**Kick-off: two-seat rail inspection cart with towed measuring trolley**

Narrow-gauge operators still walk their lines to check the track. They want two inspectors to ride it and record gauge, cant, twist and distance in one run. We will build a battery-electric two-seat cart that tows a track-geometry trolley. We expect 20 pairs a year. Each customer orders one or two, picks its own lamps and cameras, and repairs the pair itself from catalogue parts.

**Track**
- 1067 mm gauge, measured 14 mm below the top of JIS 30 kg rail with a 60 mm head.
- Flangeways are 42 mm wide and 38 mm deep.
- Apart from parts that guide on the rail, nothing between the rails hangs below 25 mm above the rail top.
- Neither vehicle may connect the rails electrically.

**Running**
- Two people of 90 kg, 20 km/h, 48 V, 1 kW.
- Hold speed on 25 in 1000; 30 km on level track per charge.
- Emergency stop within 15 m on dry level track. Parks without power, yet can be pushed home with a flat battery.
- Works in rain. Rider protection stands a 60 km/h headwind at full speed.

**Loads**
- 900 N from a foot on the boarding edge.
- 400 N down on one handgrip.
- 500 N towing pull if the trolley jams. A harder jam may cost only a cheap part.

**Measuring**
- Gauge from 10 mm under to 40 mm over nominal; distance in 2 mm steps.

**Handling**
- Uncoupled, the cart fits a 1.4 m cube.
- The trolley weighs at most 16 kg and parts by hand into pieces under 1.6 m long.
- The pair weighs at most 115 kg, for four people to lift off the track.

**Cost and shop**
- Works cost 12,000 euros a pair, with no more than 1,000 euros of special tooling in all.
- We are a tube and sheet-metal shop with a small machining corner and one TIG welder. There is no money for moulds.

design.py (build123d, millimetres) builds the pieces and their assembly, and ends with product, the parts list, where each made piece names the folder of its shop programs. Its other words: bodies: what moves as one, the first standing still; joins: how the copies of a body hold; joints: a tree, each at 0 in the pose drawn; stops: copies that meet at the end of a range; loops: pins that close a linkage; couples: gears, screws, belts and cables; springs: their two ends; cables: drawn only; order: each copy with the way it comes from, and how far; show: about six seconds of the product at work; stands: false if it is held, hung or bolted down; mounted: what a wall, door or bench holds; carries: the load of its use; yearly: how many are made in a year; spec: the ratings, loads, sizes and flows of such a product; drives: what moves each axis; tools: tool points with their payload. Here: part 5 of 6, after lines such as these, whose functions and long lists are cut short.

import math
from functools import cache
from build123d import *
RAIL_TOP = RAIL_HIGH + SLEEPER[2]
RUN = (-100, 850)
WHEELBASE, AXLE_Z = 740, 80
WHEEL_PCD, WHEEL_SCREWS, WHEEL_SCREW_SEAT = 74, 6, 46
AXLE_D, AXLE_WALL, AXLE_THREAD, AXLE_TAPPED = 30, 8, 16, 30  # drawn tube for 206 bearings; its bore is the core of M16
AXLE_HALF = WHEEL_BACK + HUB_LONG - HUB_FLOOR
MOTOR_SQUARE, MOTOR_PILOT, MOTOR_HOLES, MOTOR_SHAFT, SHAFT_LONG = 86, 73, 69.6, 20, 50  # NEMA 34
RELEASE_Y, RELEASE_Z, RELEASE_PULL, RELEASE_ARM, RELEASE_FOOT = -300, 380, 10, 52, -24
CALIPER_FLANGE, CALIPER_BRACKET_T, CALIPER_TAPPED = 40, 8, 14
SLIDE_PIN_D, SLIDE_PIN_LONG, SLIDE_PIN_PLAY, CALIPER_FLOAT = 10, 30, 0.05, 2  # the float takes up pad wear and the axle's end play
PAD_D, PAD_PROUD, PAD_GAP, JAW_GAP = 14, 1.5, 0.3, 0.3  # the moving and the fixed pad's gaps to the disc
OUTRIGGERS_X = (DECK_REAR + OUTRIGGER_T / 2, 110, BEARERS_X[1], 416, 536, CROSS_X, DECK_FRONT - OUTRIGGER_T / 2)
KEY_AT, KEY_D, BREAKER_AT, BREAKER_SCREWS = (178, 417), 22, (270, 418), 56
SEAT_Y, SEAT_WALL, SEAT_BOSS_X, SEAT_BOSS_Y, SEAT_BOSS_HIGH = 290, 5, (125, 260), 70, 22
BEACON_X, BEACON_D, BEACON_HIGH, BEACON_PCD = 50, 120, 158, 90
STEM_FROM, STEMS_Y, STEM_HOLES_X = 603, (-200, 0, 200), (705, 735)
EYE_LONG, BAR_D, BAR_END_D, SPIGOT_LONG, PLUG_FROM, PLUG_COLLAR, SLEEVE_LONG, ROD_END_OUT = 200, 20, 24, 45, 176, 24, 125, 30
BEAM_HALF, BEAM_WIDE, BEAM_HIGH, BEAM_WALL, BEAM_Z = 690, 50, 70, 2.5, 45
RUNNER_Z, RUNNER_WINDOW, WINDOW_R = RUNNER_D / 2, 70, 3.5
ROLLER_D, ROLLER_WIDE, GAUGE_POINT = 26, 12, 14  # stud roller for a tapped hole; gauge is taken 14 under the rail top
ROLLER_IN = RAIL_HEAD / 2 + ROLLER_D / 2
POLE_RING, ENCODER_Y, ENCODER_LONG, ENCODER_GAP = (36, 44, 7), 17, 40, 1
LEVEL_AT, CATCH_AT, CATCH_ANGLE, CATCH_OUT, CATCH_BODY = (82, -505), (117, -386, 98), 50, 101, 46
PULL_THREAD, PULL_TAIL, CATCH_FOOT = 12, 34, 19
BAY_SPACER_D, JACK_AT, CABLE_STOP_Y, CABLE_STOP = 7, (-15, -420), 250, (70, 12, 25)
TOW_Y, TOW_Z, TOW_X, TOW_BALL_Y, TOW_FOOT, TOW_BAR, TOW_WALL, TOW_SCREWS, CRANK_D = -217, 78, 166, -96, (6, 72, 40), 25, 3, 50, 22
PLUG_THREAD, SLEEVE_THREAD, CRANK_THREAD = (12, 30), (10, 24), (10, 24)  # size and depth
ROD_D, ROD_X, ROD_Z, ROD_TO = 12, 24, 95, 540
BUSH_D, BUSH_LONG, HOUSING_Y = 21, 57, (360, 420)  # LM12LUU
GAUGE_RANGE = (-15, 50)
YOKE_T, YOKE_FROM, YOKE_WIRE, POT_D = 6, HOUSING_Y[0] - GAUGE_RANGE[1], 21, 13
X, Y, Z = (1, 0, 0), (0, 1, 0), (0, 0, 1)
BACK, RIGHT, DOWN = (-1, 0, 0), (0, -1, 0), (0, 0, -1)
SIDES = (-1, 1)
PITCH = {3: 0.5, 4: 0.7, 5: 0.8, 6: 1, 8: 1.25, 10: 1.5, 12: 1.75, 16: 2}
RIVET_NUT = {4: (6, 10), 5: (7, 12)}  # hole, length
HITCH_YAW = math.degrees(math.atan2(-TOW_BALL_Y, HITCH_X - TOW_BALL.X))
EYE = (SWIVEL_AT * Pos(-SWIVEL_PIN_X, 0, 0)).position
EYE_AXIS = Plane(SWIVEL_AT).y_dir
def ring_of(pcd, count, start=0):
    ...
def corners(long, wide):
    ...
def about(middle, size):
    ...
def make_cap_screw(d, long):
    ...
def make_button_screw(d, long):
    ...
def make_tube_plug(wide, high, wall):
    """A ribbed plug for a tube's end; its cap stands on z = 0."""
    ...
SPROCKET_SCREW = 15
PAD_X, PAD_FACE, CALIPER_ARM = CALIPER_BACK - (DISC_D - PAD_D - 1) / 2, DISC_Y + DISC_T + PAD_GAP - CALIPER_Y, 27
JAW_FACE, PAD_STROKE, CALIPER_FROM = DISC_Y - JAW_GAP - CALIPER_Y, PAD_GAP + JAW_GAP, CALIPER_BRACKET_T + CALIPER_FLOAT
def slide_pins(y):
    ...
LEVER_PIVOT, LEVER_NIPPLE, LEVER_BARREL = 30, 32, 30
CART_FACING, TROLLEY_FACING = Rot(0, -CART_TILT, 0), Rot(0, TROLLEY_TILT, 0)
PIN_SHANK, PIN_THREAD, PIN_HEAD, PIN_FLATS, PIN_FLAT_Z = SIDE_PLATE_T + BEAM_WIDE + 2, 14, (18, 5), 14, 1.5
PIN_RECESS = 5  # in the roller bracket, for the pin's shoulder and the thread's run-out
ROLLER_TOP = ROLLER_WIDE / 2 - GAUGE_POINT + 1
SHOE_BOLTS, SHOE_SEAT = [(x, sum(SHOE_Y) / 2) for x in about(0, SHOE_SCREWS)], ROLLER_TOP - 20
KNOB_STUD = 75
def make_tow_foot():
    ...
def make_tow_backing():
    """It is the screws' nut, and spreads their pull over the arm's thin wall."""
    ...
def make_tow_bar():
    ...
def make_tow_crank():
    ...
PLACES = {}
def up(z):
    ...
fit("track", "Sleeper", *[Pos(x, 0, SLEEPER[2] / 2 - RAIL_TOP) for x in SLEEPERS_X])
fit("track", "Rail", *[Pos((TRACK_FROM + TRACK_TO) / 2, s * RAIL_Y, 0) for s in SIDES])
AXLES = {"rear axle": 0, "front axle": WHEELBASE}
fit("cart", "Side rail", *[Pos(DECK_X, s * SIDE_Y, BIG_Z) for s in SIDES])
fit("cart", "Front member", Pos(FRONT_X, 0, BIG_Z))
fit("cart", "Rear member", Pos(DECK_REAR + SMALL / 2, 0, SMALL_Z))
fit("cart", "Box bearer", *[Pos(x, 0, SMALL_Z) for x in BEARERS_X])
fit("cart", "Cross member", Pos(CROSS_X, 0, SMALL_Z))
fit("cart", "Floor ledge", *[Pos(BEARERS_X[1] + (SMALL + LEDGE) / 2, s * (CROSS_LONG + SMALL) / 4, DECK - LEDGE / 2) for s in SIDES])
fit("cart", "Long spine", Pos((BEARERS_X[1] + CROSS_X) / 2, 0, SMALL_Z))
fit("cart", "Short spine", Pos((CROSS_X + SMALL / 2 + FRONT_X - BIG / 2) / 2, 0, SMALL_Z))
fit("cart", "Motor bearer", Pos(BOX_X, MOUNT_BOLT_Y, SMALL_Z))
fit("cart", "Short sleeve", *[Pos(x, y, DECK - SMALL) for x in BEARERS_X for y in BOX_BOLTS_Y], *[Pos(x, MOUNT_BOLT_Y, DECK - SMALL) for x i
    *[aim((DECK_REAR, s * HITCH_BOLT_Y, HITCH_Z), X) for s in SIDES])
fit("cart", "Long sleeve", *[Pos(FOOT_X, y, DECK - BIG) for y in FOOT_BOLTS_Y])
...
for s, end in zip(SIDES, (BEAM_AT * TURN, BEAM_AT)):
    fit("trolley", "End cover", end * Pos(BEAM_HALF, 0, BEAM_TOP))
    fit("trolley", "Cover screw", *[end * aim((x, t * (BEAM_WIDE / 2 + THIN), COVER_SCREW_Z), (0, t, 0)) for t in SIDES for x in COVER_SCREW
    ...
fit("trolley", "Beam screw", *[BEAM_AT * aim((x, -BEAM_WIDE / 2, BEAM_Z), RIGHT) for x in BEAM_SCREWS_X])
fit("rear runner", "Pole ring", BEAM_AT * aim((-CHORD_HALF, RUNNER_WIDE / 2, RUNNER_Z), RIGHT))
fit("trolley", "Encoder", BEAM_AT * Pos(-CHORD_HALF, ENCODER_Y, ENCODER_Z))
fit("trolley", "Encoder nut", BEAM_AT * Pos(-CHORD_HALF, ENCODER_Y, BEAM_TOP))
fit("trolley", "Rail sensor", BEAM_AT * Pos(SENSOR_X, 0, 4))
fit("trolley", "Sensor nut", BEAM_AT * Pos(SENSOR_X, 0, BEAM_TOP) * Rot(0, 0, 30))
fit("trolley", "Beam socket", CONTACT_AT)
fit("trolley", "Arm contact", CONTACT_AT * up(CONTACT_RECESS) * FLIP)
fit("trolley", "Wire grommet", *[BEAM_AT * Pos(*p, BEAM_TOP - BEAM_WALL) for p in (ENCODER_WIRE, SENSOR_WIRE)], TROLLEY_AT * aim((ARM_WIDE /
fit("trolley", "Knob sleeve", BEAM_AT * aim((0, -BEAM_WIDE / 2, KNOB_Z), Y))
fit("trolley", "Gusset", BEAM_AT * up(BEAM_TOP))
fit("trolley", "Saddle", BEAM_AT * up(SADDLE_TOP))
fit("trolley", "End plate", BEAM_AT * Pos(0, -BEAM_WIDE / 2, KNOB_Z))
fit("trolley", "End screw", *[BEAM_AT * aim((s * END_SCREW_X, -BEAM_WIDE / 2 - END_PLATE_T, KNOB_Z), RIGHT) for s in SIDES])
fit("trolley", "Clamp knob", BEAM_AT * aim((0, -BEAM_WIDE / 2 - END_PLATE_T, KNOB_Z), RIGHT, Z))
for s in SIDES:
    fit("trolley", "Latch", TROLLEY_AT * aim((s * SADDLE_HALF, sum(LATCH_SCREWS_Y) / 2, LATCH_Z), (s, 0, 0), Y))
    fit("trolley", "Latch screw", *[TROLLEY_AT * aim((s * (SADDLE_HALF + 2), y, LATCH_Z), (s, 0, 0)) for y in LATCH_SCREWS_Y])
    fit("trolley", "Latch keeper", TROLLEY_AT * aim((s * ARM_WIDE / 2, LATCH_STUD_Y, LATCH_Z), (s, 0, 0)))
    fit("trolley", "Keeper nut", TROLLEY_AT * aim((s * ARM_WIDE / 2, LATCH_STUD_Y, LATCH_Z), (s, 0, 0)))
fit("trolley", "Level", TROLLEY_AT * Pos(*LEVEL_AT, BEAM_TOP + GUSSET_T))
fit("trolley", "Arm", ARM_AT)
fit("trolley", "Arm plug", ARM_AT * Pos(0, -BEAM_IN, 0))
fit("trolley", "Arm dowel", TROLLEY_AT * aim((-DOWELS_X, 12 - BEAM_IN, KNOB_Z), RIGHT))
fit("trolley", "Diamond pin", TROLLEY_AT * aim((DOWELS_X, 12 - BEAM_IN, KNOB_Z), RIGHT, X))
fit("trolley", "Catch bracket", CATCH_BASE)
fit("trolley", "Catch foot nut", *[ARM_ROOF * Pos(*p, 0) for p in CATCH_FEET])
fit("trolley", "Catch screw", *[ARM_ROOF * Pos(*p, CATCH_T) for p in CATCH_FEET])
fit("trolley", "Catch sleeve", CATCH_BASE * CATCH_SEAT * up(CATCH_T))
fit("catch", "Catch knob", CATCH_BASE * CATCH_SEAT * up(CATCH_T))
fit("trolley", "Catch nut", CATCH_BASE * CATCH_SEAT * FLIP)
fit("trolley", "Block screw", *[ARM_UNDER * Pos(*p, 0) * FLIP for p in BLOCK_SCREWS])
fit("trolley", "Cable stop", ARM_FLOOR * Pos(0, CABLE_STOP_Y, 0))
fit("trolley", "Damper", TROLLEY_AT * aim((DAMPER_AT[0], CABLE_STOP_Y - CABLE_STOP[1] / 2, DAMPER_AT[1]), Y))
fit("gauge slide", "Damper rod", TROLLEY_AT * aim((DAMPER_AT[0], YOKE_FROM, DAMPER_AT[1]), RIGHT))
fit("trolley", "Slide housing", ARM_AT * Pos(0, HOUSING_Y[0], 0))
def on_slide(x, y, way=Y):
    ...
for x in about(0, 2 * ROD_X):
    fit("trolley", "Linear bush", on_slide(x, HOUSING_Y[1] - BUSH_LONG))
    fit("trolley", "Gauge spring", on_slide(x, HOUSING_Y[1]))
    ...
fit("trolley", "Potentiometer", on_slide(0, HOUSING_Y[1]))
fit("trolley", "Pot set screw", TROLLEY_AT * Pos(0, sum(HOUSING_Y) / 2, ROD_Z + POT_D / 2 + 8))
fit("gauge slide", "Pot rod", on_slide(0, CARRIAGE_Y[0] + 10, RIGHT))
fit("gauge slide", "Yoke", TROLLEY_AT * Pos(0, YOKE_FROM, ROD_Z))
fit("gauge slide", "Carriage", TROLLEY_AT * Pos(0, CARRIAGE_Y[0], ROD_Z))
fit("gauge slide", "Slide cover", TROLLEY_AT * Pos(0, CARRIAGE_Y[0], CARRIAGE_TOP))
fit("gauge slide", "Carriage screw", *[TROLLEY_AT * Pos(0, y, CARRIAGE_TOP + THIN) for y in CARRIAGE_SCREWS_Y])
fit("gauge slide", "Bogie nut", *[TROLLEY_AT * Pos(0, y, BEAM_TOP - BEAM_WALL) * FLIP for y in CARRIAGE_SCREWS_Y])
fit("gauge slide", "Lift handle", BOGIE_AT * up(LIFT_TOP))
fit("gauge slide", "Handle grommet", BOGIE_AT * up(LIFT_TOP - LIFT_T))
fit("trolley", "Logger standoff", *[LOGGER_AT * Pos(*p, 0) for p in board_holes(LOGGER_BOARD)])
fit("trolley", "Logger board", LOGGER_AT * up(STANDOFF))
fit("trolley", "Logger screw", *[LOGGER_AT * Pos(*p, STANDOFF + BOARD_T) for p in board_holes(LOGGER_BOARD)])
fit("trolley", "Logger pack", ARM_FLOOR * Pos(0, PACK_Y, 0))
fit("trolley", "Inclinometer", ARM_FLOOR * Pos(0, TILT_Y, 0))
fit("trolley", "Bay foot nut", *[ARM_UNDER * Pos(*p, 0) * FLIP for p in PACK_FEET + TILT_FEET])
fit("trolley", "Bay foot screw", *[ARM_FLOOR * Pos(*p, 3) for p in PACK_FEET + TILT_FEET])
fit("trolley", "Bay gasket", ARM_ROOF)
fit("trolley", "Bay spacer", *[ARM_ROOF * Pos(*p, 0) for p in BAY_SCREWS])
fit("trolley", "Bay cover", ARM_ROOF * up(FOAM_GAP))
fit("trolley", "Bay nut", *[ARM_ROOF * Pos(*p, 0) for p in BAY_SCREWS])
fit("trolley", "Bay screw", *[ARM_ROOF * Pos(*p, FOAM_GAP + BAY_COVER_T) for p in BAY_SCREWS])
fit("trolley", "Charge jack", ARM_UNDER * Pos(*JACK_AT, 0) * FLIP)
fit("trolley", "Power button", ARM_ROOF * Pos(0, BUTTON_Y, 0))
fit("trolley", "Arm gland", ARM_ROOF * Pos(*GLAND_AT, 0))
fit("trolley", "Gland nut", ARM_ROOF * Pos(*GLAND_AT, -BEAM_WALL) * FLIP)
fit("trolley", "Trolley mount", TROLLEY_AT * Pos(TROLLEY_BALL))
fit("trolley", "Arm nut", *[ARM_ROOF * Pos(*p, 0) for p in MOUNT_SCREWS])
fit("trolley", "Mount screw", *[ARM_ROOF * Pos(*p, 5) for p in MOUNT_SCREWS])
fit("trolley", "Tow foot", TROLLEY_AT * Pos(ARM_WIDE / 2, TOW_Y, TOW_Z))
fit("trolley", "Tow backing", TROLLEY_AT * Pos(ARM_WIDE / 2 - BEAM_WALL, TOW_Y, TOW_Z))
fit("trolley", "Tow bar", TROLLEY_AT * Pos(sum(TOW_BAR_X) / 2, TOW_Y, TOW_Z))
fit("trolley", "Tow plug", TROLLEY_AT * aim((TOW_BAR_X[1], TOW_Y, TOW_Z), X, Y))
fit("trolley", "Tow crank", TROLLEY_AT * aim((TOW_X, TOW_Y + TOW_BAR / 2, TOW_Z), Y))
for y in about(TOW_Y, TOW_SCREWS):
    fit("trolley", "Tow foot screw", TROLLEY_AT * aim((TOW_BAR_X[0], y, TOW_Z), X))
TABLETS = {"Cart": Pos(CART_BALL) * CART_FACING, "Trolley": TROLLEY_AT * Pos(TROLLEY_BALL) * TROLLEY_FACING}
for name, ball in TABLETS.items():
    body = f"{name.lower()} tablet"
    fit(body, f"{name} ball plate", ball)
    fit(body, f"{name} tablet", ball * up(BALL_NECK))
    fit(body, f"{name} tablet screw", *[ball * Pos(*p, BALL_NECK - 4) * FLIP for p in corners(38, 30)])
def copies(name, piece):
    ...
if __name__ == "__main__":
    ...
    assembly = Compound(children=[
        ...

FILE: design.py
        *copies("Trolley tablet screw", make_button_screw(4, 10)),  # Trolley tablet screw
        *copies("Tow foot", make_tow_foot()),  # Tow foot
        *copies("Tow backing", make_tow_backing()),  # Tow backing
        *copies("Tow bar", make_tow_bar()),  # Tow bar
        *copies("Tow plug", make_tube_plug(TOW_BAR, TOW_BAR, TOW_WALL)),  # Tow plug
        *copies("Tow crank", make_tow_crank()),  # Tow crank
        *copies("Tow foot screw", make_cap_screw(6, 16)),  # Tow foot screw
    ])
    assembly.location = up(RAIL_TOP)


# ================================================================ product
TUBE, PLATE, STEEL, STAINLESS = "aluminium 6061-T6", "aluminium 5052-H32", "steel C45", "stainless steel 304"
BLACK, GLOSS, WHITE = "#17181a paint", "#0c0c0d paint", "white paint"
MOTOR = "brushless gear motor 48 V 1000 W 3000 rpm, 3.2 Nm, 9.5 Nm peak, Hall sensors, planetary gearbox 3:1, spring-applied brake 6 Nm 12 V 20 W with hand release"
RELEASE = "twist-lock pull control with cable, 10 mm of pull, M12x1"
PILLOW = "pillow block ball bearing BLP206, sealed"
CALIPER = "floating cable disc brake caliper on two sealed slide pins, with pad adjuster and return spring"
LEVER = "dual-cable brake lever with balance bar, 22.2 mm bar clamp, return spring and cut-off switch"
THROTTLE = "twist throttle 5 V with 22.2 mm bar clamp, return spring and hold-to-run contact"
STOP = "latching emergency stop switch 24 V 3 A, two positive-opening NC contacts, with 22.2 mm bar clamp"
CART_MOUNT, TROLLEY_MOUNT = "friction-lock ball mount 25.4 mm with bar clamp", "friction-lock ball mount 25.4 mm with foot"
ROD_END = "rod end bearing M10, ISO 12240-4"
ROLLER = "sealed stud track roller 26 x 12, M10"
DAMPER = "hydraulic damper 15 x 80, adjustable, damped on extension only"
POT = "linear potentiometer 75 mm, 5 k, 3.3 V"
CATCH = "twist-lock push-pull control with cable, 65 mm of stroke, M12x1"


def made(material, finish, threads=None):
    return {"material": material, "finish": finish, **({"threads": threads} if threads else {})}


def unit(bought, material, finish, grams=None, threads=None):
    return {"bought": bought, "material": material, "finish": finish, **({"grams": grams} if grams else {}), **({"threads": threads} if threads else {})}


def track(bought, material, finish):
    return {**unit(bought, material, finish), "prop": True}


def stainless(bought):
    return {"bought": bought, "material": "stainless steel", "finish": "stainless steel"}


def thread(male, d, pitch, start, way, long):
    return {"male": male, "d": d, "pitch": pitch, "from": list(start), "to": list(Vector(start) + Vector(way) * long)}


def taps(points, way, d, deep):
    return [thread(False, d, PITCH[d], p, way, deep) for p in points]


def rivet_nut(d):
    return unit(f"blind rivet nut M{d} with flush head", "stainless steel", "stainless steel", None, taps([(0, 0, 0)], DOWN, d, RIVET_NUT[d][1]))


PULL_THREADS = [thread(True, PULL_THREAD, 1, (0, 0, 0), DOWN, 16)]
STEM_TAPS = taps([(x - STUDS_X, 0, 0) for x in STEM_HOLES_X], Z, 6, 14)
AMPS = taps([(*p, 0) for p in corners(38, 30)], Z, 4, 8)

PIECES = {
    "Sleeper": track("timber sleeper", "oak", "#9b968f paint"),
    "Rail": track("30 kg rail, JIS E 1101", "steel", "#6b4a3f paint"),
    "Side rail": made(TUBE, BLACK),
    "Front member": made(TUBE, BLACK),
    "Rear member": made(TUBE, BLACK),
    "Box bearer": made(TUBE, BLACK),
    "Cross member": made(TUBE, BLACK),
    "Floor ledge": made(TUBE, BLACK),
    "Long spine": made(TUBE, BLACK),
    "Short spine": made(TUBE, BLACK),
    "Motor bearer": made(TUBE, BLACK),
    "Short sleeve": made(TUBE, BLACK),
    "Long sleeve": made(TUBE, BLACK),
    "Riser": made(TUBE, BLACK),
    "Nut bar": made(TUBE, "aluminium"),
    "Outrigger": made(TUBE, BLACK),
    "Wing rim": made(TUBE, BLACK),
    "Floor mesh": made(PLATE, BLACK),
    "Wing mesh": made(PLATE, BLACK),
    "Post": made(TUBE, BLACK),
    "Post collar": made(TUBE, BLACK),
    "Post stay": made(TUBE, BLACK),
    "Caliper plate": made(PLATE, BLACK),
    "Corner plate": made(PLATE, BLACK),
    "Large plug": unit("ribbed tube plug 40 x 40", "HDPE", "black plastic"),
    "Riser plug": unit("ribbed tube plug 40 x 40 for a 4 mm wall", "HDPE", "black plastic"),
    "Rim plug": unit("ribbed tube plug 20 x 20", "HDPE", "black plastic"),
    "Reflector": unit("amber reflector 60 x 22, self-adhesive", "acrylic", "#f5b800 plastic"),
    "Rail camera": unit("rail camera 12 V 3 W, IP67, with Wi-Fi and memory card", "aluminium", BLACK, 260, taps([(0, 0, 0)], Z, 6, 12)),
    "Line laser": unit("line laser 12 V 1 W, IP67", "aluminium", "#d8232a paint", 110, taps([(0, 0, 0)], DOWN, 6, 12)),
    "Headlamp": unit("LED headlamp 12 V 10 W", "aluminium", BLACK, 180, taps([(0, 0, 0)], Z, 6, 12)),
    "Corner screw": stainless("ISO7380 M6x12"),
    "Axle": made(STEEL, "zinc steel", [thread(False, AXLE_THREAD, PITCH[AXLE_THREAD], (0, s * AXLE_HALF, 0), (0, -s, 0), AXLE_TAPPED) for s in SIDES]),
    "Drive key": unit("parallel key DIN 6885 A 8x7x36", "steel", "steel"),
    "Disc key": unit("parallel key DIN 6885 A 8x7x36", "steel", "steel"),
    "Sprocket set screw": stainless("ISO4026 M6x10"),
    "Carrier set screw": stainless("ISO4026 M6x12"),
    "Pillow block": unit(PILLOW, "cast iron", BLACK, 560),
    "Block ring": unit(PILLOW, "steel", "steel", 130, taps([(AXLE_D / 2, 0, 16)], X, 6, 5)),
    "Ring set screw": stainless("ISO4026 M6x5"),
    "Wheel key": unit("parallel key DIN 6885 A 8x7x36", "steel", "steel"),
    "Wheel hub": made(TUBE, "aluminium"),
    "Wheel": made("PA6", "#1f7fe0 plastic"),
    "Wheel washer": stainless("ISO7089 M6"),
    "Wheel screw": stainless("ISO4762 M6x45"),
    "Axle washer": stainless("ISO7089 M16"),
    "Axle bolt": stainless("ISO4017 M16x35"),
    "Block washer": stainless("ISO7089 M12"),
    "Block bolt": stainless("ISO4017 M12x40"),
    "Axle sprocket": unit("sprocket 06B-1, 27 teeth, hardened, bore 30 with keyway", "steel", "blackened steel", None, taps([(0, AXLE_D / 2, SPROCKET_SCREW)], Y, 6, 15)),
    "Disc carrier": made(TUBE, "aluminium"),
    "Brake disc": made("stainless steel 420", "stainless steel"),
    "Disc screw": stainless("ISO7380 M5x12"),
    "Caliper bracket": unit(CALIPER, "steel", "zinc steel", 95, taps(slide_pins(0), Y, 6, CALIPER_TAPPED)),
    "Caliper": unit(CALIPER, "aluminium", BLACK, 200),
    "Fixed pad": unit(CALIPER, "steel", "blackened steel", 15),
    "Brake pad": unit(CALIPER, "steel", "blackened steel", 50),
    "Caliper screw": stainless("ISO4762 M6x16"),
    "Drive chain": unit("roller chain 06B-1, 80 links, with connecting link", "steel", "blackened steel", 310),
    "Chain guard": made("PA12", "black plastic"),
    "Guard cap": made("PA12", "black plastic"),
    "Guard bolt": stainless("ISO4762 M5x16"),
    "Guard washer": stainless("ISO7089 M5"),
    "Guard nut": stainless("ISO7040 M5"),
    "Motor": unit(MOTOR, "aluminium", BLACK, 5400, taps([(x, 0, z) for x, z in corners(MOTOR_HOLES, MOTOR_HOLES)], Y, 6, 12)),
    "Motor rotor": unit(MOTOR, "steel", "steel", 1400),
    "Release lever": unit(MOTOR, "steel", "zinc steel"),
    "Release sleeve": unit(RELEASE, "aluminium", "aluminium", None, PULL_THREADS),
    "Release knob": unit(RELEASE, "aluminium", "#e0202a paint"),
    "Release nut": {"bought": "ISO4035 M12x1"},
    "Motor key": unit("parallel key DIN 6885 A 6x6x25", "steel", "steel"),
    "Motor sprocket": unit("sprocket 06B-1, 18 teeth, hardened, bore 20 with keyway", "steel", "blackened steel", None, taps([(0, MOTOR_SHAFT / 2, SPROCKET_SCREW)], Y, 6, 11)),
    "Motor mount": made(PLATE, "aluminium"),
    "Motor screw": stainless("ISO4762 M6x16"),
    "Mount bolt": stainless("ISO4017 M8x50"),
    "Mount nut": stainless("ISO7040 M8"),
    "Mount washer": stainless("ISO7089 M8"),
    "Box shell": made(PLATE, GLOSS),
    "Rear wall": made(PLATE, GLOSS),
    "Switch wall": made(PLATE, GLOSS),
    "End wall": made(PLATE, GLOSS),
    "Bulkhead": made(PLATE, GLOSS),
    "Rivet": {"bought": "RIVET 4x4", "material": "aluminium", "finish": "dark grey paint"},
    "Box bolt": stainless("ISO4017 M8x45"),
    "Box nut": stainless("ISO7040 M8"),
    "Box washer": stainless("ISO7089 M8"),
    "Floor nut": {"bought": "CLINCH M5"},
    "Hatch nut": {"bought": "CLINCH M5"},
    "Floor grommet": unit("membrane grommet for a 24 mm hole", "rubber EPDM", "black rubber"),
    "Trunk clamp": unit("twin cable clamp for 7 mm cables", "PA6", "black plastic"),
    "Clamp screw": {"bought": "TAPPING 4.2x9.5"},
    "Cable tie": unit("cable tie 5 x 200", "PA6", "black plastic"),
    "Controller": unit("BLDC motor controller 48 V, 30 A rated, 70 A peak, regenerative, with a second speed limit on a switch, precharge, and drivers for contactor and holding brake", "aluminium", "aluminium", 1000),
    "Contactor": unit("DC contactor 48 V 100 A, coil 12 V 4 W", "PBT-GF30", "black plastic", 200),
    "Fuse holder": unit("MIDI fuse holder with fuse 58 V 40 A", "PA6", "black plastic", 60),
    "Key fuse": unit("blade fuse holder with fuse 58 V 5 A", "PA6", "black plastic", 25),
    "Converter": unit("DC converter 48 V to 12 V 12.5 A", "aluminium", "aluminium", 190),
    "Gear screw": stainless("ISO7380 M5x8"),
    "Battery tray": made(PLATE, "aluminium"),
    "Battery": unit("lithium battery pack 48 V 25 Ah with protection board, thermistor and fused charging port", "ABS", "#30343a plastic", 7800),
    "Battery strap": made(PLATE, "aluminium"),
    "Strap pad": unit("self-adhesive foam strip 50 x 3", "foam", "black rubber"),
    "Strap screw": stainless("ISO7380 M5x10"),
    "Key switch": unit("key switch 22 mm, 48 V 5 A, IP65", "zinc", "chrome", 90, [thread(True, KEY_D, 1, (0, 0, 0), DOWN, 16)]),
    "Key nut": unit("panel nut M22x1", "brass", "nickel", None, [thread(False, KEY_D, 1, (0, 0, 0), Z, 4)]),
    "Charge socket": unit("charging socket 22 mm, 60 V 10 A, IP67, with cap", "PA6", "black plastic", 25, [thread(True, KEY_D, 1, (0, 0, 0), DOWN, 14)]),
    "Socket nut": unit("panel nut M22x1", "brass", "nickel", None, [thread(False, KEY_D, 1, (0, 0, 0), Z, 4)]),
    "Breaker": unit("DC circuit breaker 80 V 40 A, sealed toggle", "PBT-GF30", "#3a3d40 plastic", 80, taps([(0, 0, z) for z in about(0, BREAKER_SCREWS)], Y, 4, 8)),
    "Breaker screw": stainless("ISO7380 M4x8"),
    "Hatch": made(PLATE, GLOSS),
    "Hatch gasket": made("foam", "black rubber"),
    "Hatch spacer": unit("nylon spacer 5.2 x 8 x 2", "PA6", "white plastic"),
    "Hatch screw": stainless("ISO7380 M5x10"),
    "Hatch knob": unit("knurled thumb screw M5x10", "stainless steel", "blackened steel", None, [thread(True, 5, PITCH[5], (0, 0, 0), DOWN, 10)]),
    "Box lid": made(PLATE, GLOSS),
    "Lid nut": {"bought": "CLINCH M5"},
    "Lid screw": stainless("ISO7380 M5x8"),
    "Seat": unit("moulded seat shell with four M6 inserts", "PP", "#ffdd10 plastic", 1650, taps([(x, s * SEAT_BOSS_Y, 0) for x in SEAT_BOSS_X for s in SIDES], Z, 6, 14)),
    "Seat bearer": made(TUBE, GLOSS),
    "Seat screw": stainless("ISO4762 M6x16"),
    "Beacon": unit("amber LED beacon 12 V 9 W", "PC", "#ff8a00 plastic", 380, taps([(*p, 0) for p in ring_of(BEACON_PCD, 3)], Z, 5, 12)),
    "Beacon screw": stainless("ISO7380 M5x12"),
    "Upright": made(TUBE, BLACK),
    "Top bar": made(TUBE, BLACK),
    "Brace": made(TUBE, BLACK),
    "Rib": made(TUBE, BLACK),
    "Foot strip": made(PLATE, BLACK),
    "Stem": made(TUBE, BLACK),
    "Bar sleeve": made(TUBE, BLACK),
    "Brace sleeve": made(TUBE, BLACK),
    "Dash post": made(TUBE, BLACK),
    "Dash rail": made(TUBE, BLACK),
    "Console lid": made(PLATE, BLACK),
    "Dash plug": unit("ribbed tube plug 40 x 40", "HDPE", "black plastic"),
    "Small plug": unit("ribbed tube plug 30 x 30", "HDPE", "black plastic"),
    "Post bolt": stainless("ISO4762 M6x50"),
    "Post nut": stainless("ISO7040 M6"),
    "Foot bolt": stainless("ISO4762 M6x55"),
    "Foot nut": stainless("ISO7040 M6"),
    "Fairing": made("ASA", "white plastic"),
    "Fairing screw": {"bought": "TAPPING 4.2x13"},
    "Handlebar": made(TUBE, BLACK),
    "Bar riser": made(TUBE, BLACK),
    "Bar cap": made(TUBE, BLACK),
    "Riser screw": stainless("ISO4762 M6x40"),
    "Cap screw": stainless("ISO4762 M6x25"),
    "Stop pod": unit(STOP, "PA6", "black plastic", 90),
    "Stop button": unit(STOP, "PA6", "#e0202a plastic"),
    "Lever perch": unit(LEVER, "aluminium", BLACK),
    "Brake lever": unit(LEVER, "aluminium", BLACK),
    "Throttle housing": unit(THROTTLE, "PA6", "black plastic"),
    "Twist grip": unit(THROTTLE, "PA6", "#4a4e57 plastic"),
    "Fixed grip": unit("handlebar grip for 22.2 mm", "rubber", "black rubber"),
    "Bar end": unit("bar end for 22.2 mm tube with expanding clamp", "aluminium", "aluminium"),
    "Switch box": unit("control station 12 V: direction, wet-rail limit, lamps and horn", "PC", "#8e99a6 plastic", 320, STEM_TAPS),
    "Switch box screw": stainless("ISO4762 M6x40"),
    "Router": unit("Wi-Fi router 5 V 3 W, IP65, self-adhesive", "PC", "white plastic", 60),
    "Searchlight": unit("LED searchlight 12 V 20 W on a foot", "ABS", "#e5322d plastic", 850, STEM_TAPS),
    "Searchlight screw": stainless("ISO4762 M6x45"),
    "Display bracket": made(PLATE, BLACK),
    "Display": unit("rugged display 6.5 inch, 5 V 5 W, with its own radio", "PC", "#14161c plastic", 230, taps([(0, s * 16, 0) for s in SIDES], Z, 4, 7)),
    "Display screw": stainless("ISO7380 M4x8"),
    "Dash screw": {"bought": "TAPPING 4.2x9.5"},
    "Charger": unit("USB charger 12 V to 5 V 6 A, self-adhesive", "PC", "#e8e4d8 plastic", 60),
    "Screen stay": made(PLATE, "aluminium"),
    "Stay bolt": stainless("ISO4762 M6x45"),
    "Stay nut": stainless("ISO7040 M6"),
    "Screen washer": {"bought": "NYLON M5"},
    "Screen bolt": stainless("ISO4762 M5x18"),
    "Screen nut": stainless("ISO7040 M5"),
    "Windscreen": made("PC", "clear"),
    "Side camera": unit("clip-on camera 12 V 2 W, with Wi-Fi and memory card", "PC", "black plastic", 130),
    "Console nut": {"bought": "CLINCH M4"},
    "Console standoff": {"bought": "STANDOFF M3x8"},
    "Interlock board": made("FR4", "green"),
    "Interlock screw": stainless("ISO7380 M3x6"),
    "Console": made(PLATE, GLOSS),
    "Console grommet": unit("grommet for a 20 mm hole", "rubber EPDM", "black rubber"),
    "Console screw": stainless("ISO7380 M4x6"),
    "Bin": made(PLATE, WHITE),
    "Bin back": made(PLATE, WHITE),
    "Horn": unit("disc horn 12 V 1.5 A with strap", "steel", BLACK, 300),
    "Work lamp": unit("LED work lamp 12 V 3 W with strap", "aluminium", "chrome", 90),
    "Brace bolt": stainless("ISO4762 M5x35"),
    "Brace nut": stainless("ISO7040 M5"),
    "Cart mount": unit(CART_MOUNT, "aluminium", BLACK, 280),
    "Cart ball plate": unit(CART_MOUNT, "aluminium", BLACK),
    "Cart tablet": unit("rugged tablet 10 inch, 5 V 15 W", "PC", "#2b3340 plastic", 1000, AMPS),
    "Cart tablet screw": stainless("ISO7380 M4x10"),
    "Clevis": made(STAINLESS, "stainless steel"),
    "Hitch bolt": stainless("ISO4762 M8x45"),
    "Hitch nut": stainless("ISO7040 M8"),
    "Yaw pin": unit("cross-drilled hitch pin 10 mm with grip head", "stainless steel", "stainless steel"),
    "Yaw clip": {**unit("spring R-clip 2.5 mm, DIN 11024", "stainless spring steel 301", "stainless steel"), "flexible": True},
    "Swivel": made(TUBE, "aluminium"),
    "Pitch pin": unit("grooved clevis pin 12 x 50", "stainless steel", "stainless steel"),
    "Pitch clip": {"bought": "DIN6799 10"},
    "Eye bolt": unit("eye bolt DIN 444 M12x200", "stainless steel", "stainless steel", None, [thread(True, 12, 1.75, (0, 0, EYE_LONG), DOWN, 49)]),
    "Eye nut": {"bought": "ISO4035 M12"},
    "Drawbar plug": made(TUBE, BLACK, taps([(0, 0, 0)], Z, *PLUG_THREAD)),
    "Drawbar tube": made(TUBE, "#6e2a45 paint"),
    "Drawbar sleeve": made(TUBE, WHITE, taps([(0, 0, 0)], Z, *SLEEVE_THREAD)),
    "Drawbar pin": {"bought": "ISO2338 4x20"},
    "Shear pin": unit("shear pin 2.5 x 20, cut from aluminium wire 1100-H14", "aluminium", "aluminium"),
    "Drawbar ring": unit("rubber bumper ring 20 x 27", "rubber EPDM", "black rubber"),
    "Rod end nut": {"bought": "ISO4035 M10"},
    "Rod end": unit(ROD_END, "stainless steel", "stainless steel", None, [thread(True, 10, 1.5, (0, 0, -48), Z, 29)]),
    "Rod end ball": unit(ROD_END, "stainless steel", "stainless steel"),
    "Tow screw": stainless("ISO4762 M10x35"),
    "Beam": made(TUBE, WHITE),
    "Bogie": made(TUBE, WHITE),

    "Runner": made("stainless steel 303", "stainless steel"),
    "Bearing outer": {"bought": "BEARING 6000"},
    "Bearing inner": {"bought": "BEARING 6000"},
    "Wheel spacer": made("stainless steel 303", "stainless steel"),
    "Side spacer": made("stainless steel 303", "stainless steel"),
    "Runner pin": made("stainless steel 303", "stainless steel", [thread(True, 8, PITCH[8], (0, 0, -PIN_SHANK - PIN_THREAD), Z, PIN_THREAD - 2)]),
    "Side plate": made(PLATE, WHITE),
    "Side screw": stainless("ISO7380 M4x6"),
    "Roller bracket": made(TUBE, "aluminium", taps([(0, BEAM_WIDE / 2 + PIN_RECESS, RUNNER_Z)], Y, 8, PIN_THREAD) + taps([(0, ROLLER_IN, ROLLER_TOP)], Z, 10, 22) + taps([(*p, ROLLER_TOP) for p in SHOE_BOLTS], Z, 5, 12)),
    "Bracket dowel": {"bought": "ISO2338 6x10"},
    "Roller stud": unit(ROLLER, "stainless steel", "stainless steel", None, [thread(True, 10, 1.5, (0, 0, 0), Z, 18)]),
    "Roller ring": unit(ROLLER, "stainless steel", "stainless steel"),
    "Roller guard": made("PA12", "black plastic"),
    "Roller guard screw": stainless("ISO4762 M5x30"),
    "End cover": made(STAINLESS, "stainless steel"),
    "Cover nut": rivet_nut(4),
    "Cover screw": stainless("ISO7380 M4x12"),
    "Cover stud": {"bought": "TAPPING 4.2x9.5"},
    "Beam screw": stainless("ISO7380 M4x6"),
    "Beam plug": unit("ribbed tube plug 50 x 70", "ABS", "white plastic"),
    "Bumper": unit("self-adhesive rubber bumper 40 x 16", "rubber EPDM", "black rubber"),
    "Encoder nut": {"bought": "ISO4035 M8x1"},
    "Encoder": unit("quadrature Hall sensor M8, 5 V 15 mA, IP67", "brass", "nickel", 12, [thread(True, 8, 1, (0, 0, 0), Z, ENCODER_LONG)]),
    "Pole ring": unit("magnetic pole ring 44 x 36 x 7, 32 pole pairs", "ferrite", "dark grey plastic", 15),
    "Rail sensor": unit("inductive sensor M12, 8 mm range, 5 V 10 mA", "brass", "nickel", 40, [thread(True, 12, 1, (0, 0, 0), Z, 88)]),
    "Sensor nut": {"bought": "ISO4035 M12x1"},
    "Wire grommet": unit("grommet for a 9 mm hole", "rubber EPDM", "black rubber"),
    "Beam socket": unit("contact-pad socket 14 mm, 5 poles, 2 A, IP67", "PBT-GF30", "black plastic"),
    "Arm contact": unit("spring-pin plug 14 mm, 5 poles, 2 A, IP67", "PBT-GF30", "black plastic"),
    "Knob sleeve": made(TUBE, WHITE),
    "Gusset": made(PLATE, WHITE),
    "Saddle": made(PLATE, WHITE),
    "End plate": made(PLATE, WHITE),
    "End screw": stainless("ISO7380 M4x10"),
    "Clamp knob": unit("tommy screw M10x75 with collar", "stainless steel", "stainless steel", None, [thread(True, 10, 1.5, (0, 0, 0), DOWN, KNOB_STUD)]),
    "Latch": unit("toggle latch with wire loop", "stainless steel", "stainless steel"),
    "Latch screw": stainless("ISO7380 M4x6"),
    "Latch keeper": unit("keeper stud M5 for a toggle latch", "stainless steel", "stainless steel", None, [thread(True, 5, PITCH[5], (0, 0, 0), DOWN, 10)]),
    "Keeper nut": rivet_nut(5),
    "Level": unit("circular spirit level 46 mm, self-adhesive", "acrylic", "#dfe8d8 plastic"),
    "Catch bracket": made(PLATE, WHITE),
    "Catch sleeve": unit(CATCH, "aluminium", "#9fb0b8 paint", None, PULL_THREADS),
    "Catch knob": unit(CATCH, "stainless steel", "stainless steel"),
    "Catch nut": {"bought": "ISO4035 M12x1"},
    "Catch foot nut": rivet_nut(5),
    "Catch screw": stainless("ISO7380 M5x16"),
    "Arm": made(TUBE, WHITE),
    "Arm plug": made(TUBE, "aluminium"),
    "Arm dowel": {"bought": "ISO2338 6x20"},
    "Diamond pin": unit("diamond locating pin 6 x 20", "stainless steel", "stainless steel"),
    "Block screw": stainless("ISO7380 M5x12"),
    "Cable stop": made(TUBE, "aluminium"),
    "Damper": unit(DAMPER, "aluminium", "aluminium", 70, [thread(True, 12, 1, (0, 0, 0), Z, CABLE_STOP[1])]),
    "Damper rod": unit(DAMPER, "stainless steel", "stainless steel", None, [thread(True, 4, PITCH[4], (0, 0, 0), Z, 8)]),
    "Slide housing": made(TUBE, "aluminium"),
    "Linear bush": unit("sealed linear ball bush LM12LUU", "steel", "steel", 80),
    "Gauge spring": made(STAINLESS, "stainless steel"),
    "Guide rod": unit("hardened ground shaft 12 g6, both ends tapped M6", "stainless steel", "stainless steel", None, taps([(0, 0, 0), (0, 0, ROD_TO - YOKE_FROM - 15)], Z, 6, 15)),
    "Yoke screw": stainless("ISO4762 M6x16"),
    "Rod washer": stainless("ISO7089 M6"),
    "Rod screw": stainless("ISO4762 M6x30"),
    "Potentiometer": unit(POT, "aluminium", "dark grey paint", 45),
    "Pot set screw": stainless("ISO4026 M5x8"),
    "Pot rod": unit(POT, "stainless steel", "stainless steel", None, [thread(True, 4, 0.7, (0, 0, 0), Z, 12)]),
    "Yoke": made(PLATE, "aluminium"),
    "Carriage": made("acetal (POM)", "white plastic"),
    "Slide cover": made(PLATE, WHITE),
    "Carriage screw": stainless("ISO4762 M5x45"),
    "Bogie nut": {"bought": "CLINCH M5"},
    "Lift handle": made(PLATE, WHITE),
    "Handle grommet": unit("grommet for a 32 mm hole", "rubber EPDM", "black rubber"),
    "Logger standoff": {"bought": "STANDOFF M3x8"},
    "Logger board": made("FR4", "green"),
    "Logger screw": stainless("ISO7380 M3x6"),
    "Logger pack": unit("lithium battery pack 7.2 V 3.4 Ah with protection board and thermistor", "ABS", "#2a62b8 plastic", 110),
    "Inclinometer": unit("inclinometer 5 V, analogue, 15 degrees each way", "aluminium", "dark grey paint", 35),
    "Bay foot nut": {"bought": "CLINCH M4"},
    "Bay foot screw": stainless("ISO7380 M4x8"),
    "Bay gasket": made("foam", "black rubber"),
    "Bay cover": made("ASA", "#dde6f2 plastic"),
    "Bay nut": rivet_nut(4),
    "Bay spacer": unit("nylon spacer 4.2 x 7 x 2", "PA6", "white plastic"),
    "Bay screw": stainless("ISO7380 M4x16"),
    "Charge jack": {"bought": "JACK 5.5x2.1"},
    "Power button": unit("latching push switch 16 mm, 24 V 2 A, with guard ring", "stainless steel", "stainless steel", 35, [thread(True, 16, 1, (0, 0, 0), DOWN, 12)]),
    "Gland nut": unit("gland lock nut M12x1.5", "PA6", "black plastic", None, [thread(False, 12, 1.5, (0, 0, 0), Z, 4)]),
    "Arm gland": {"bought": "GLAND M12", "finish": "black plastic"},
    "Trolley mount": unit(TROLLEY_MOUNT, "aluminium", BLACK, 180),
    "Arm nut": rivet_nut(5),
    "Mount screw": stainless("ISO7380 M5x16"),
    "Trolley ball plate": unit(TROLLEY_MOUNT, "aluminium", BLACK),
    "Trolley tablet": unit("rugged tablet 12 inch with its own battery", "PC", "#141a2c plastic", 1300, AMPS),
    "Trolley tablet screw": stainless("ISO7380 M4x10"),
    "Tow foot": made(TUBE, "#3c4560 paint"),
    "Tow backing": made(STAINLESS, "stainless steel"),
    "Tow bar": made(TUBE, WHITE),
    "Tow plug": unit("ribbed tube plug 25 x 25", "HDPE", "dark grey plastic"),
    "Tow crank": made(TUBE, WHITE),
    "Tow foot screw": stainless("ISO4762 M6x16"),
}
for name, piece in PIECES.items():
    if "bought" not in piece:
        piece["folder"] = name.lower().replace(" ", "_")


def each(name, *numbers):
    """The names of a piece's copies: those numbered, or all."""
    return [f"{name}-{k}" for k in numbers or range(1, len(PLACES[name]) + 1)]


def point(at):
    """From the rail top to the floor's coordinates."""
    return list((at.position if isinstance(at, Location) else Vector(at)) + Vector(0, 0, RAIL_TOP))


def place(name, k=1):
    return PLACES[name][k - 1][1]


def join(how, ones, others):
    """Joins each of the ones to the others, which are dealt out to them in consecutive runs."""
    if len(ones) > len(others):
        ones, others = others, ones
    return [[ones[k * len(ones) // len(others)], other, how] for k, other in enumerate(others)]


BODIES = {}
for name, found in PLACES.items():
    for copy, (body, _) in zip(each(name), found):
        BODIES.setdefault(body, []).append(copy)

CROSSES = each("Rear member") + each("Box bearer") + each("Cross member") + each("Front member")
LID_NUTS = {"Rear wall": range(1, 5), "Box shell": range(5, 9), "Switch wall": range(9, 12), "End wall": range(12, 15)}
# Bolts have locknuts, and every screw in a metal thread is set with medium thread locker.
JOINS = [
    # deck, TIG welded
    *[[rail, cross, "weld"] for rail in each("Side rail") for cross in CROSSES],
    *join("weld", each("Long spine"), ["Box bearer-2", "Cross member-1"]), *join("weld", each("Short spine"), ["Cross member-1", "Front member-1"]),
    *join("weld", each("Motor bearer"), each("Box bearer")), *join("weld", each("Front member"), each("Long sleeve")),
    *join("weld", each("Box bearer"), each("Short sleeve")[:6]), *join("weld", each("Motor bearer") + each("Rear member"), each("Short sleeve")[6:]),
    *[pair for name in ("Riser", "Outrigger", "Post", "Post stay", "Wing mesh") for pair in join("weld", each("Side rail"), each(name))],
    *join("weld", each("Wing rim"), each("Outrigger")), *join("weld", each("Wing rim"), each("Wing mesh")),
    *join("weld", each("Side rail"), each("Floor ledge")), *join("weld", each("Long spine"), each("Floor ledge")),
    *join("weld", each("Floor mesh"), each("Side rail") + each("Front member") + each("Cross member") + each("Long spine") + each("Short spine") + each("Floor ledge")),
    *join("weld", each("Post"), each("Post collar")), *join("weld", each("Post"), each("Post stay")),
    *join("weld", each("Wing mesh"), each("Outrigger")),
    *join("weld", each("Caliper plate"), each("Rear member") + each("Cross member")), *join("weld", each("Corner plate"), each("Outrigger", len(OUTRIGGERS_X))),
    # lid: the bearers are stitch welded from end to end, and carry the seats out to its flanges
    *join("weld", each("Box lid"), each("Seat bearer")),
    # front frame, TIG welded while its uprights stand in the deck's posts and its foot strip is bolted down; the posts' cross holes are then drilled in line
    *join("weld", each("Top bar"), each("Upright") + each("Rib") + each("Stem")), *join("weld", each("Brace"), each("Upright")), *join("weld", each("Foot strip"), each("Rib")),
    *join("weld", each("Stem") + each("Top bar"), each("Bar sleeve")), *join("weld", each("Brace"), each("Brace sleeve")),
    *join("weld", each("Stem", 2, 3), each("Dash post")), *join("weld", each("Dash rail"), each("Dash post")), ["Console lid-1", "Stem-2", "weld"], ["Bin-1", "Bin back-1", "weld"],
    # trolley, TIG welded
    *join("weld", each("Beam"), each("Knob sleeve") + each("Gusset") + each("End plate")), *join("weld", each("Saddle"), each("Gusset") + each("End plate")),
    *join("weld", each("Tow bar"), each("Tow foot") + each("Tow crank")), *join("weld", each("Bogie"), each("Lift handle")),
    # pressed
    *join("press", each("Side rail"), each("Large plug")), *join("press", each("Dash rail"), each("Dash plug")),
    *join("press", each("Top bar"), each("Small plug", 1, 2)), *join("press", each("Stem"), each("Small plug", 3, 4, 5)),
    *join("press", each("Box shell"), each("Floor nut")), *join("press", each("Rear wall"), each("Hatch nut")), *[pair for wall, nuts in LID_NUTS.items() for pair in join("press", each(wall), each("Lid nut", *nuts))],
    *join("press", each("Console lid"), each("Console nut") + each("Console standoff")), *join("press", each("Arm"), each("Logger standoff") + each("Bay foot nut")),
    *join("crimp", each("Arm"), each("Arm nut") + each("Bay nut") + each("Keeper nut") + each("Catch foot nut")), *join("crimp", each("Beam"), each("Cover nut")),
    *join("press", each("Handlebar"), each("Fixed grip")),
    *join("press", each("Drawbar tube"), each("Drawbar ring")), *join("press", each("Drawbar plug") + each("Drawbar sleeve"), each("Drawbar pin") + each("Shear pin")),
    *join("press", each("Runner"), each("Bearing outer")), *join("press", each("Beam"), each("Beam plug")), ["Tow bar-1", "Tow plug-1", "press"],
    *join("press", each("Arm plug"), each("Arm dowel") + each("Diamond pin")), *join("press", each("Roller bracket"), each("Bracket dowel")), *join("press", each("Bogie"), each("Bogie nut")),
    *join("press", each("Riser"), each("Riser plug")), *join("press", each("Wing rim"), each("Rim plug")), *join("press", each("Slide housing"), each("Linear bush")),
    # clamped, snapped and bonded
    *join("clamp", each("Handlebar"), each("Bar riser") + each("Bar cap") + each("Stop pod") + each("Lever perch") + each("Throttle housing") + each("Cart mount") + each("Bar end")),
    ["Windscreen-1", "Side camera-1", "clamp"], *join("tie", each("Upright", 1), each("Cable tie")),
    ["Box shell-1", "Floor grommet-1", "snap"], *join("snap", each("Console lid"), each("Console grommet")), ["Yaw pin-1", "Yaw clip-1", "snap"], ["Clevis-1", "Yaw pin-1", "rests"], ["Lift handle-1", "Handle grommet-1", "snap"],
    *join("snap", each("Beam"), each("Wire grommet", 1, 2)), ["Arm-1", "Wire grommet-3", "snap"],
    ["Drawbar tube-1", "Drawbar plug-1", "glue"], ["Runner-1", "Pole ring-1", "glue"], ["Switch box-1", "Router-1", "glue"], ["Beam-1", "Beam socket-1", "glue"], ["Arm plug-1", "Arm contact-1", "glue"],
    *join("glue", each("Rear member"), each("Reflector")), ["Dash rail-1", "Charger-1", "glue"], ["Gusset-1", "Level-1", "glue"], ["Battery strap-1", "Strap pad-1", "glue"], *join("glue", each("Beam plug"), each("Bumper")),
]


def joint(name, kind, on, at, axis, moves=None, **more):
    return {"name": name, "type": kind, "on": on, "moves": moves or name, "at": point(at), "axis": list(axis), **more}


# The moving pad meets the disc, and draws the caliper along its pins until the fixed pad bears too. The lever's blade is then still short of the grip, with room for the cables to stretch.
LEVER_PULL, RELEASE_SWING = 13.5, math.degrees(RELEASE_PULL / RELEASE_ARM)
ARM_SWING = LEVER_PULL * LEVER_NIPPLE / CALIPER_ARM
TABLET_TILT = {"Cart": 45, "Trolley": 25}  # further over, the trolley's tablet lies on the arm
TABLET_RANGE = {name: {"tilt": [-a, a], "lean": [-45, 45], "turn": [-90, 90]} for name, a in TABLET_TILT.items()}  # with its lead out, a tablet turns all round

JOINTS = [
    joint("run", "slide", "track", (WHEELBASE / 2, 0, 0), X, "cart", range=RUN, lifts_off=True),
    joint("tow", "slide", "track", TROLLEY_AT, X, "trolley", range=RUN, lifts_off=True),
    *[joint(axle, "hinge", "cart", (x, 0, AXLE_Z), Y) for axle, x in AXLES.items()],
    joint("rotor", "hinge", "cart", MOTOR_AT, Y),
    *[joint(CALIPER_OF[pad], "slide", "cart", at * Pos(0, CALIPER_BRACKET_T + SLIDE_PIN_LONG / 2, 0), Y, range=[0, JAW_GAP]) for pad, at in CALIPERS.items()],
    *[joint(pad, "screw", CALIPER_OF[pad], at * Pos(PAD_X, PAD_FACE + 10, 0), Y, range=[0, ARM_SWING], pitch=-360 * PAD_STROKE / ARM_SWING) for pad, at in CALIPERS.items()],
    joint("brake release", "slide", "cart", RELEASE_AT, X, range=[0, RELEASE_PULL], holds_by=["Release sleeve-1", "Release knob-1"]),
    joint("release lever", "hinge", "cart", place("Release lever"), X, range=[0, RELEASE_SWING]),
    joint("brake lever", "hinge", "cart", LEVER_AT, DOWN, range=[0, LEVER_PULL], holds_by="hand"),
    joint("throttle", "hinge", "cart", place("Twist grip"), RIGHT, range=[0, 70], holds_by="hand"),
    joint("stop button", "slide", "cart", BUTTON_AT, DOWN, range=[0, 4], holds_by=["Stop pod-1", "Stop button-1"]),
    joint("hitch yaw", "hinge", "cart", HITCH_AT, Z, "swivel", range=[-15 - HITCH_YAW, 15 - HITCH_YAW]),
    joint("hitch pitch", "hinge", "swivel", EYE, EYE_AXIS, "drawbar", range=[-15, 15]),
    joint("gauge slide", "slide", "trolley", on_slide(0, sum(HOUSING_Y) / 2), Y, range=GAUGE_RANGE, holds_by="load"),
    *[joint(f"{name} runner", "hinge", body, station * up(RUNNER_Z), Y) for name, (body, station) in STATIONS.items()],
    *[joint(f"{name} roller", "hinge", body, station * Pos(0, ROLLER_IN, -GAUGE_POINT), Z) for name, (body, station) in STATIONS.items()],
    # The knob rides with the slide. Pulled right out and given a quarter turn, it locks the slide drawn back; that turn is left out
    joint("catch", "slide", "trolley", place("Catch sleeve") * up(CATCH_BODY), Plane(place("Catch sleeve")).z_dir, range=[-v for v in GAUGE_RANGE[::-1]], holds_by=["Catch sleeve-1", "Catch knob-1"]),
    *[joint(f"{name.lower()} tablet", "ball", name.lower(), ball, Plane(ball).z_dir, range=TABLET_RANGE[name], holds_by=[f"{name} mount-1", f"{name} ball plate-1"]) for name, ball in TABLETS.items()],
]


def put(names, way=None, travel=60, **more):
    return {"put": names, **({"from": list(way), "travel": travel} if way else {}), **more}


def singly(names, way, travel=60):
    return [put([name], way, travel) for name in names]


def drive(name, *numbers, travel=60, sense=1):
    """Copies that go in along their own axes; those that point the same way share a step."""
    ways = {}
    for copy in each(name, *numbers):
        way = Plane(place(name, int(copy.rpartition("-")[2]))).z_dir * sense
        ways.setdefault(tuple(round(v, 5) + 0 for v in way), []).append(copy)
    return [put(names, way, travel) for way, names in ways.items()]


def bolt_up(name, washers=False, travel=90):
    return [*(drive(f"{name} washer", travel=15) if washers else []), *drive(f"{name} bolt", travel=travel), *drive(f"{name} nut", travel=20)]


def group(name, *steps):
    return {"group": name, "steps": list(steps)}


def wheelset(k, name, *middle):
    """An axle with its disc, bearings and wheels."""
    steps = [put(each("Axle", k)), *middle, put(each("Disc key", k), Z, 20), put(each("Disc carrier", k), Y, 230), *drive("Carrier set screw", k, travel=30),
             put(each("Brake disc", k), Y, 200), *drive("Disc screw", *range(6 * k - 5, 6 * k + 1), travel=20)]
    for n, out in ((2 * k - 1, RIGHT), (2 * k, Y)):
        screws = range(WHEEL_SCREWS * (n - 1) + 1, WHEEL_SCREWS * n + 1)
        steps += [put(each("Pillow block", n) + each("Block ring", n), out, 180), *drive("Ring set screw", n, travel=20), put(each("Wheel key", n), Z, 20),
                  put(each("Wheel hub", n), out, 120), put(each("Wheel", n), out, 120), *drive("Wheel washer", *screws, travel=70), *drive("Wheel screw", *screws, travel=110),
                  put(each("Axle washer", n), out, 40), put(each("Axle bolt", n), out, 60)]
    return group(name, *steps)


def station(k):
    """A trolley wheel with its bearings and guide roller."""
    inward, outward = (Y, RIGHT) if k < 3 else (RIGHT, Y)
    a, b = 2 * k - 1, 2 * k
    wheel = group(f"runner {k}", put(each("Runner", k)), put(each("Bearing outer", a) + each("Bearing inner", a), outward, 20), put(each("Wheel spacer", k), inward, 40),
                  put(each("Bearing outer", b) + each("Bearing inner", b), inward, 20), *[put(each("Pole ring"), inward, 20)] * (k == 1))
    return [wheel, put([f"@runner {k}"], DOWN, 80), put(each("Side spacer", a, b), DOWN, 50), put(each("Roller bracket", k), inward, 30), put(each("Bracket dowel", k), inward, 20),
            put(each("Side plate", k), outward, 20), *drive("Side screw", k, travel=15), *drive("Runner pin", k, travel=80), put(each("Roller stud", k) + each("Roller ring", k), DOWN, 30),
            put(each("Roller guard", k), DOWN, 30), *drive("Roller guard screw", a, b, travel=45)]


def windscreen(k):
    """A screen is bolted to its two stays aside."""
    screws = range(4 * k - 3, 4 * k + 1)
    return [group(f"screen {k}", put(each("Windscreen", k)), put(each("Screen stay", 2 * k - 1, 2 * k), X, 30), *drive("Screen washer", *screws, travel=15), *drive("Screen bolt", *screws, travel=25), *drive("Screen nut", *screws, travel=20)),
            put([f"@screen {k}"], X, 150)]


def tablet(name, way):
    return [put([f"{name} tablet-1"], way, 40), *drive(f"{name} tablet screw", travel=12)]


DECK_STEPS = [
    put(["Side rail-1"]), put(CROSSES, Z), put(["Side rail-2"], Y), put(each("Long spine") + each("Short spine") + each("Motor bearer"), Z), put(each("Floor ledge"), Z), put(each("Riser"), DOWN),
    put(each("Short sleeve")[:8], Z), put(each("Short sleeve")[8:], BACK), *drive("Long sleeve"),
    put(each("Outrigger"), Z), put(each("Wing rim"), Z), put(each("Caliper plate") + each("Corner plate"), DOWN), put(each("Post"), Z), put(each("Post collar"), Z), put(each("Post stay"), BACK),
    put(each("Floor mesh"), Z, 220), put(each("Wing mesh"), Z, 220),
    put(each("Nut bar", 1, 3), BACK, 180), put(each("Nut bar", 2, 4), X, 180), *drive("Large plug", travel=20), *drive("Rim plug", travel=20), put(each("Reflector"), BACK, 20)]
BOX_STEPS = [
    put(each("Box shell")), *drive("Floor nut", travel=10), *drive("Lid nut", *LID_NUTS["Box shell"], travel=10), put(each("Floor grommet"), Z, 20),
    put(each("Release sleeve") + each("Release knob"), X), *drive("Release nut", travel=45),
    group("rear wall", put(each("Rear wall")), *drive("Hatch nut", travel=10), *drive("Lid nut", *LID_NUTS["Rear wall"], travel=10)), put(["@rear wall"], BACK),
    group("switch wall", put(each("Switch wall")), *drive("Lid nut", *LID_NUTS["Switch wall"], travel=10), put(each("Key switch"), RIGHT), put(each("Key nut"), Y, 50), put(each("Breaker"), Y, 30), *drive("Breaker screw", travel=20)),
    group("end wall", put(each("End wall")), *drive("Lid nut", *LID_NUTS["End wall"], travel=10), put(each("Charge socket"), Y, 40), *drive("Socket nut", travel=35)),
    put(["@switch wall"], RIGHT, 70), put(["@end wall"], Y, 70), put(each("Bulkhead"), Z, 320), *drive("Rivet", travel=20)]
MOTOR_STEPS = [
    put(each("Motor mount")), put(each("Motor") + each("Motor rotor") + each("Release lever"), Y, 70), *drive("Motor screw", travel=20), put(each("Motor key"), Z, 20), put(each("Motor sprocket"), RIGHT, 45),
    *drive("Sprocket set screw", 2, travel=20)]
LID_STEPS = [
    put(each("Box lid")), put(each("Seat bearer"), DOWN), put(each("Seat") + each("Beacon"), Z), *drive("Seat screw", travel=40), *drive("Beacon screw", travel=40)]
FRONT_STEPS = [
    put(each("Top bar")), put(each("Upright"), DOWN), put(each("Brace"), DOWN, 520), put(each("Rib"), X), put(each("Foot strip"), DOWN), put(each("Stem"), BACK),
    *drive("Bar sleeve", travel=40), *drive("Brace sleeve", travel=40), put(each("Dash post"), Z), put(each("Dash rail"), Z),
    put(each("Console lid"), DOWN, 40), put(each("Console nut") + each("Console standoff"), Z, 20), put(each("Console grommet"), BACK, 20), *drive("Dash plug", travel=20), *drive("Small plug", travel=20)]
HANDLEBAR_STEPS = [
    put(each("Handlebar")), put(each("Stop pod") + each("Stop button"), RIGHT, 260), put(each("Lever perch") + each("Brake lever"), RIGHT, 220), put(each("Throttle housing") + each("Twist grip"), RIGHT, 180),
    put(each("Cart mount") + each("Cart ball plate"), Y, 200), put(each("Fixed grip"), Y, 150), *drive("Bar end", travel=30)]
COCKPIT_STEPS = [
    put(each("Searchlight"), X, 160), *drive("Searchlight screw"), put(each("Switch box"), Z), *drive("Switch box screw"), *drive("Router", travel=20),
    put(each("Interlock board"), DOWN, 40), *drive("Interlock screw", travel=20),
    put(each("Console"), DOWN, 130), *drive("Console screw", travel=130),
    group("bin", put(each("Bin")), put(each("Bin back"), X)), put(["@bin"], DOWN, 240), put(each("Horn") + each("Work lamp"), DOWN, 240), *drive("Brace bolt", travel=40), put(each("Brace nut"), path=[[-12, 0, 0], [0, 20, 0], [0, 0, 34], [90, 0, 0]]),
    put(each("Bar riser"), BACK), *drive("Riser screw"), group("handlebar", *HANDLEBAR_STEPS), put(["@handlebar"], path=[[0, 0, 14], [-100, 0, 0]]), put(each("Bar cap"), Z, 90), *drive("Cap screw", travel=90),
    *[step for k in (1, 2, 3) for step in (group(f"display {k}", put(each("Display bracket", k)), *drive("Display", k, travel=20), *drive("Display screw", 2 * k - 1, 2 * k, travel=20)), put([f"@display {k}"], Z, 80))],
    *drive("Dash screw", travel=20), put(each("Charger"), BACK, 30), *tablet("Cart", Plane(CART_FACING).z_dir),
    *windscreen(1), *windscreen(2), *drive("Stay bolt"), *[put(each("Stay nut", k, k + 1), path=[[0, 0, -25], [0, way, 0], [90, 0, 0]]) for k, way in ((1, 40), (3, -40))],
    put(each("Side camera"), RIGHT, 30)]
CART_STEPS = [
    *DECK_STEPS,
    wheelset(1, "rear wheelset", put(each("Drive key"), Z, 20), put(each("Axle sprocket"), RIGHT, 230), *drive("Sprocket set screw", 1, travel=30)), wheelset(2, "front wheelset"),
    put(["@rear wheelset"], DOWN, 150), put(["@front wheelset"], DOWN, 150),
    *drive("Block washer", travel=20), *drive("Block bolt"), *drive("Riser plug", travel=20),
    *[put(each("Caliper bracket", k) + each("Caliper", k) + each("Fixed pad", k) + each("Brake pad", k), BACK) for k in (1, 2)], *drive("Caliper screw", travel=30),
    put(each("Clevis"), BACK), *bolt_up("Hitch"), put(each("Swivel"), BACK), put(each("Yaw pin"), Z, 80), put(each("Yaw clip"), RIGHT, 30),
    group("box", *BOX_STEPS), put(["@box"], Z, 100), *bolt_up("Box", True),
    group("motor", *MOTOR_STEPS), put(["@motor"], path=[[0, 0, 5], [0, 215, 0], [0, 0, 330]]), *bolt_up("Mount", True),
    put(each("Drive chain"), in_place="opened"),  # it is led through the floor, and closed with its connecting link
    put(each("Chain guard"), path=[[20, 0, 0], [0, 0, -210]]), put(each("Guard cap"), BACK, 90), *bolt_up("Guard", True),
    put(each("Contactor") + each("Fuse holder") + each("Key fuse") + each("Converter"), path=[[0, 0, 20], [0, 50, 0], [0, 0, 300]]), put(each("Controller"), Z, 320), *drive("Gear screw"),
    put(each("Battery tray"), Z, 320), put(each("Battery"), Z, 320), group("strap", put(each("Battery strap")), put(each("Strap pad"), DOWN, 160)), put(["@strap"], Z, 320), *drive("Strap screw"),
    group("lid", *LID_STEPS), put(["@lid"], Z), *drive("Lid screw", travel=20),
    put(each("Hatch gasket"), BACK, 20), put(each("Hatch spacer"), BACK, 20), put(each("Hatch"), BACK, 30), *drive("Hatch screw", travel=20), *drive("Hatch knob", travel=20),
    group("front frame", *FRONT_STEPS, *COCKPIT_STEPS), put(["@front frame"], Z, 200), *bolt_up("Post"), *bolt_up("Foot"),
    put(each("Trunk clamp"), DOWN, 30), *drive("Clamp screw", travel=20), put(each("Cable tie"), in_place="tied"),
    put(each("Fairing"), X, 150), *drive("Fairing screw", travel=20),
    put(each("Line laser") + each("Headlamp"), DOWN), *drive("Corner screw", 1, 2, travel=15), put(each("Rail camera"), RIGHT), *drive("Corner screw", 3, travel=15)]
SLIDE_STEPS = [
    put(each("Slide housing")), put(each("Linear bush"), Y, 70), put(each("Potentiometer") + each("Pot rod"), Y, 150), *drive("Pot set screw", travel=20), put(each("Guide rod"), Y, 120),
    put(each("Yoke"), RIGHT), *drive("Yoke screw", travel=30), put(each("Gauge spring"), Y, 130), put(each("Carriage"), Y), *drive("Rod washer", travel=50), *drive("Rod screw", travel=70),
    group("damper", put(each("Cable stop")), put(each("Damper") + each("Damper rod"), RIGHT, 80)), put(["@damper"], RIGHT, 30)]
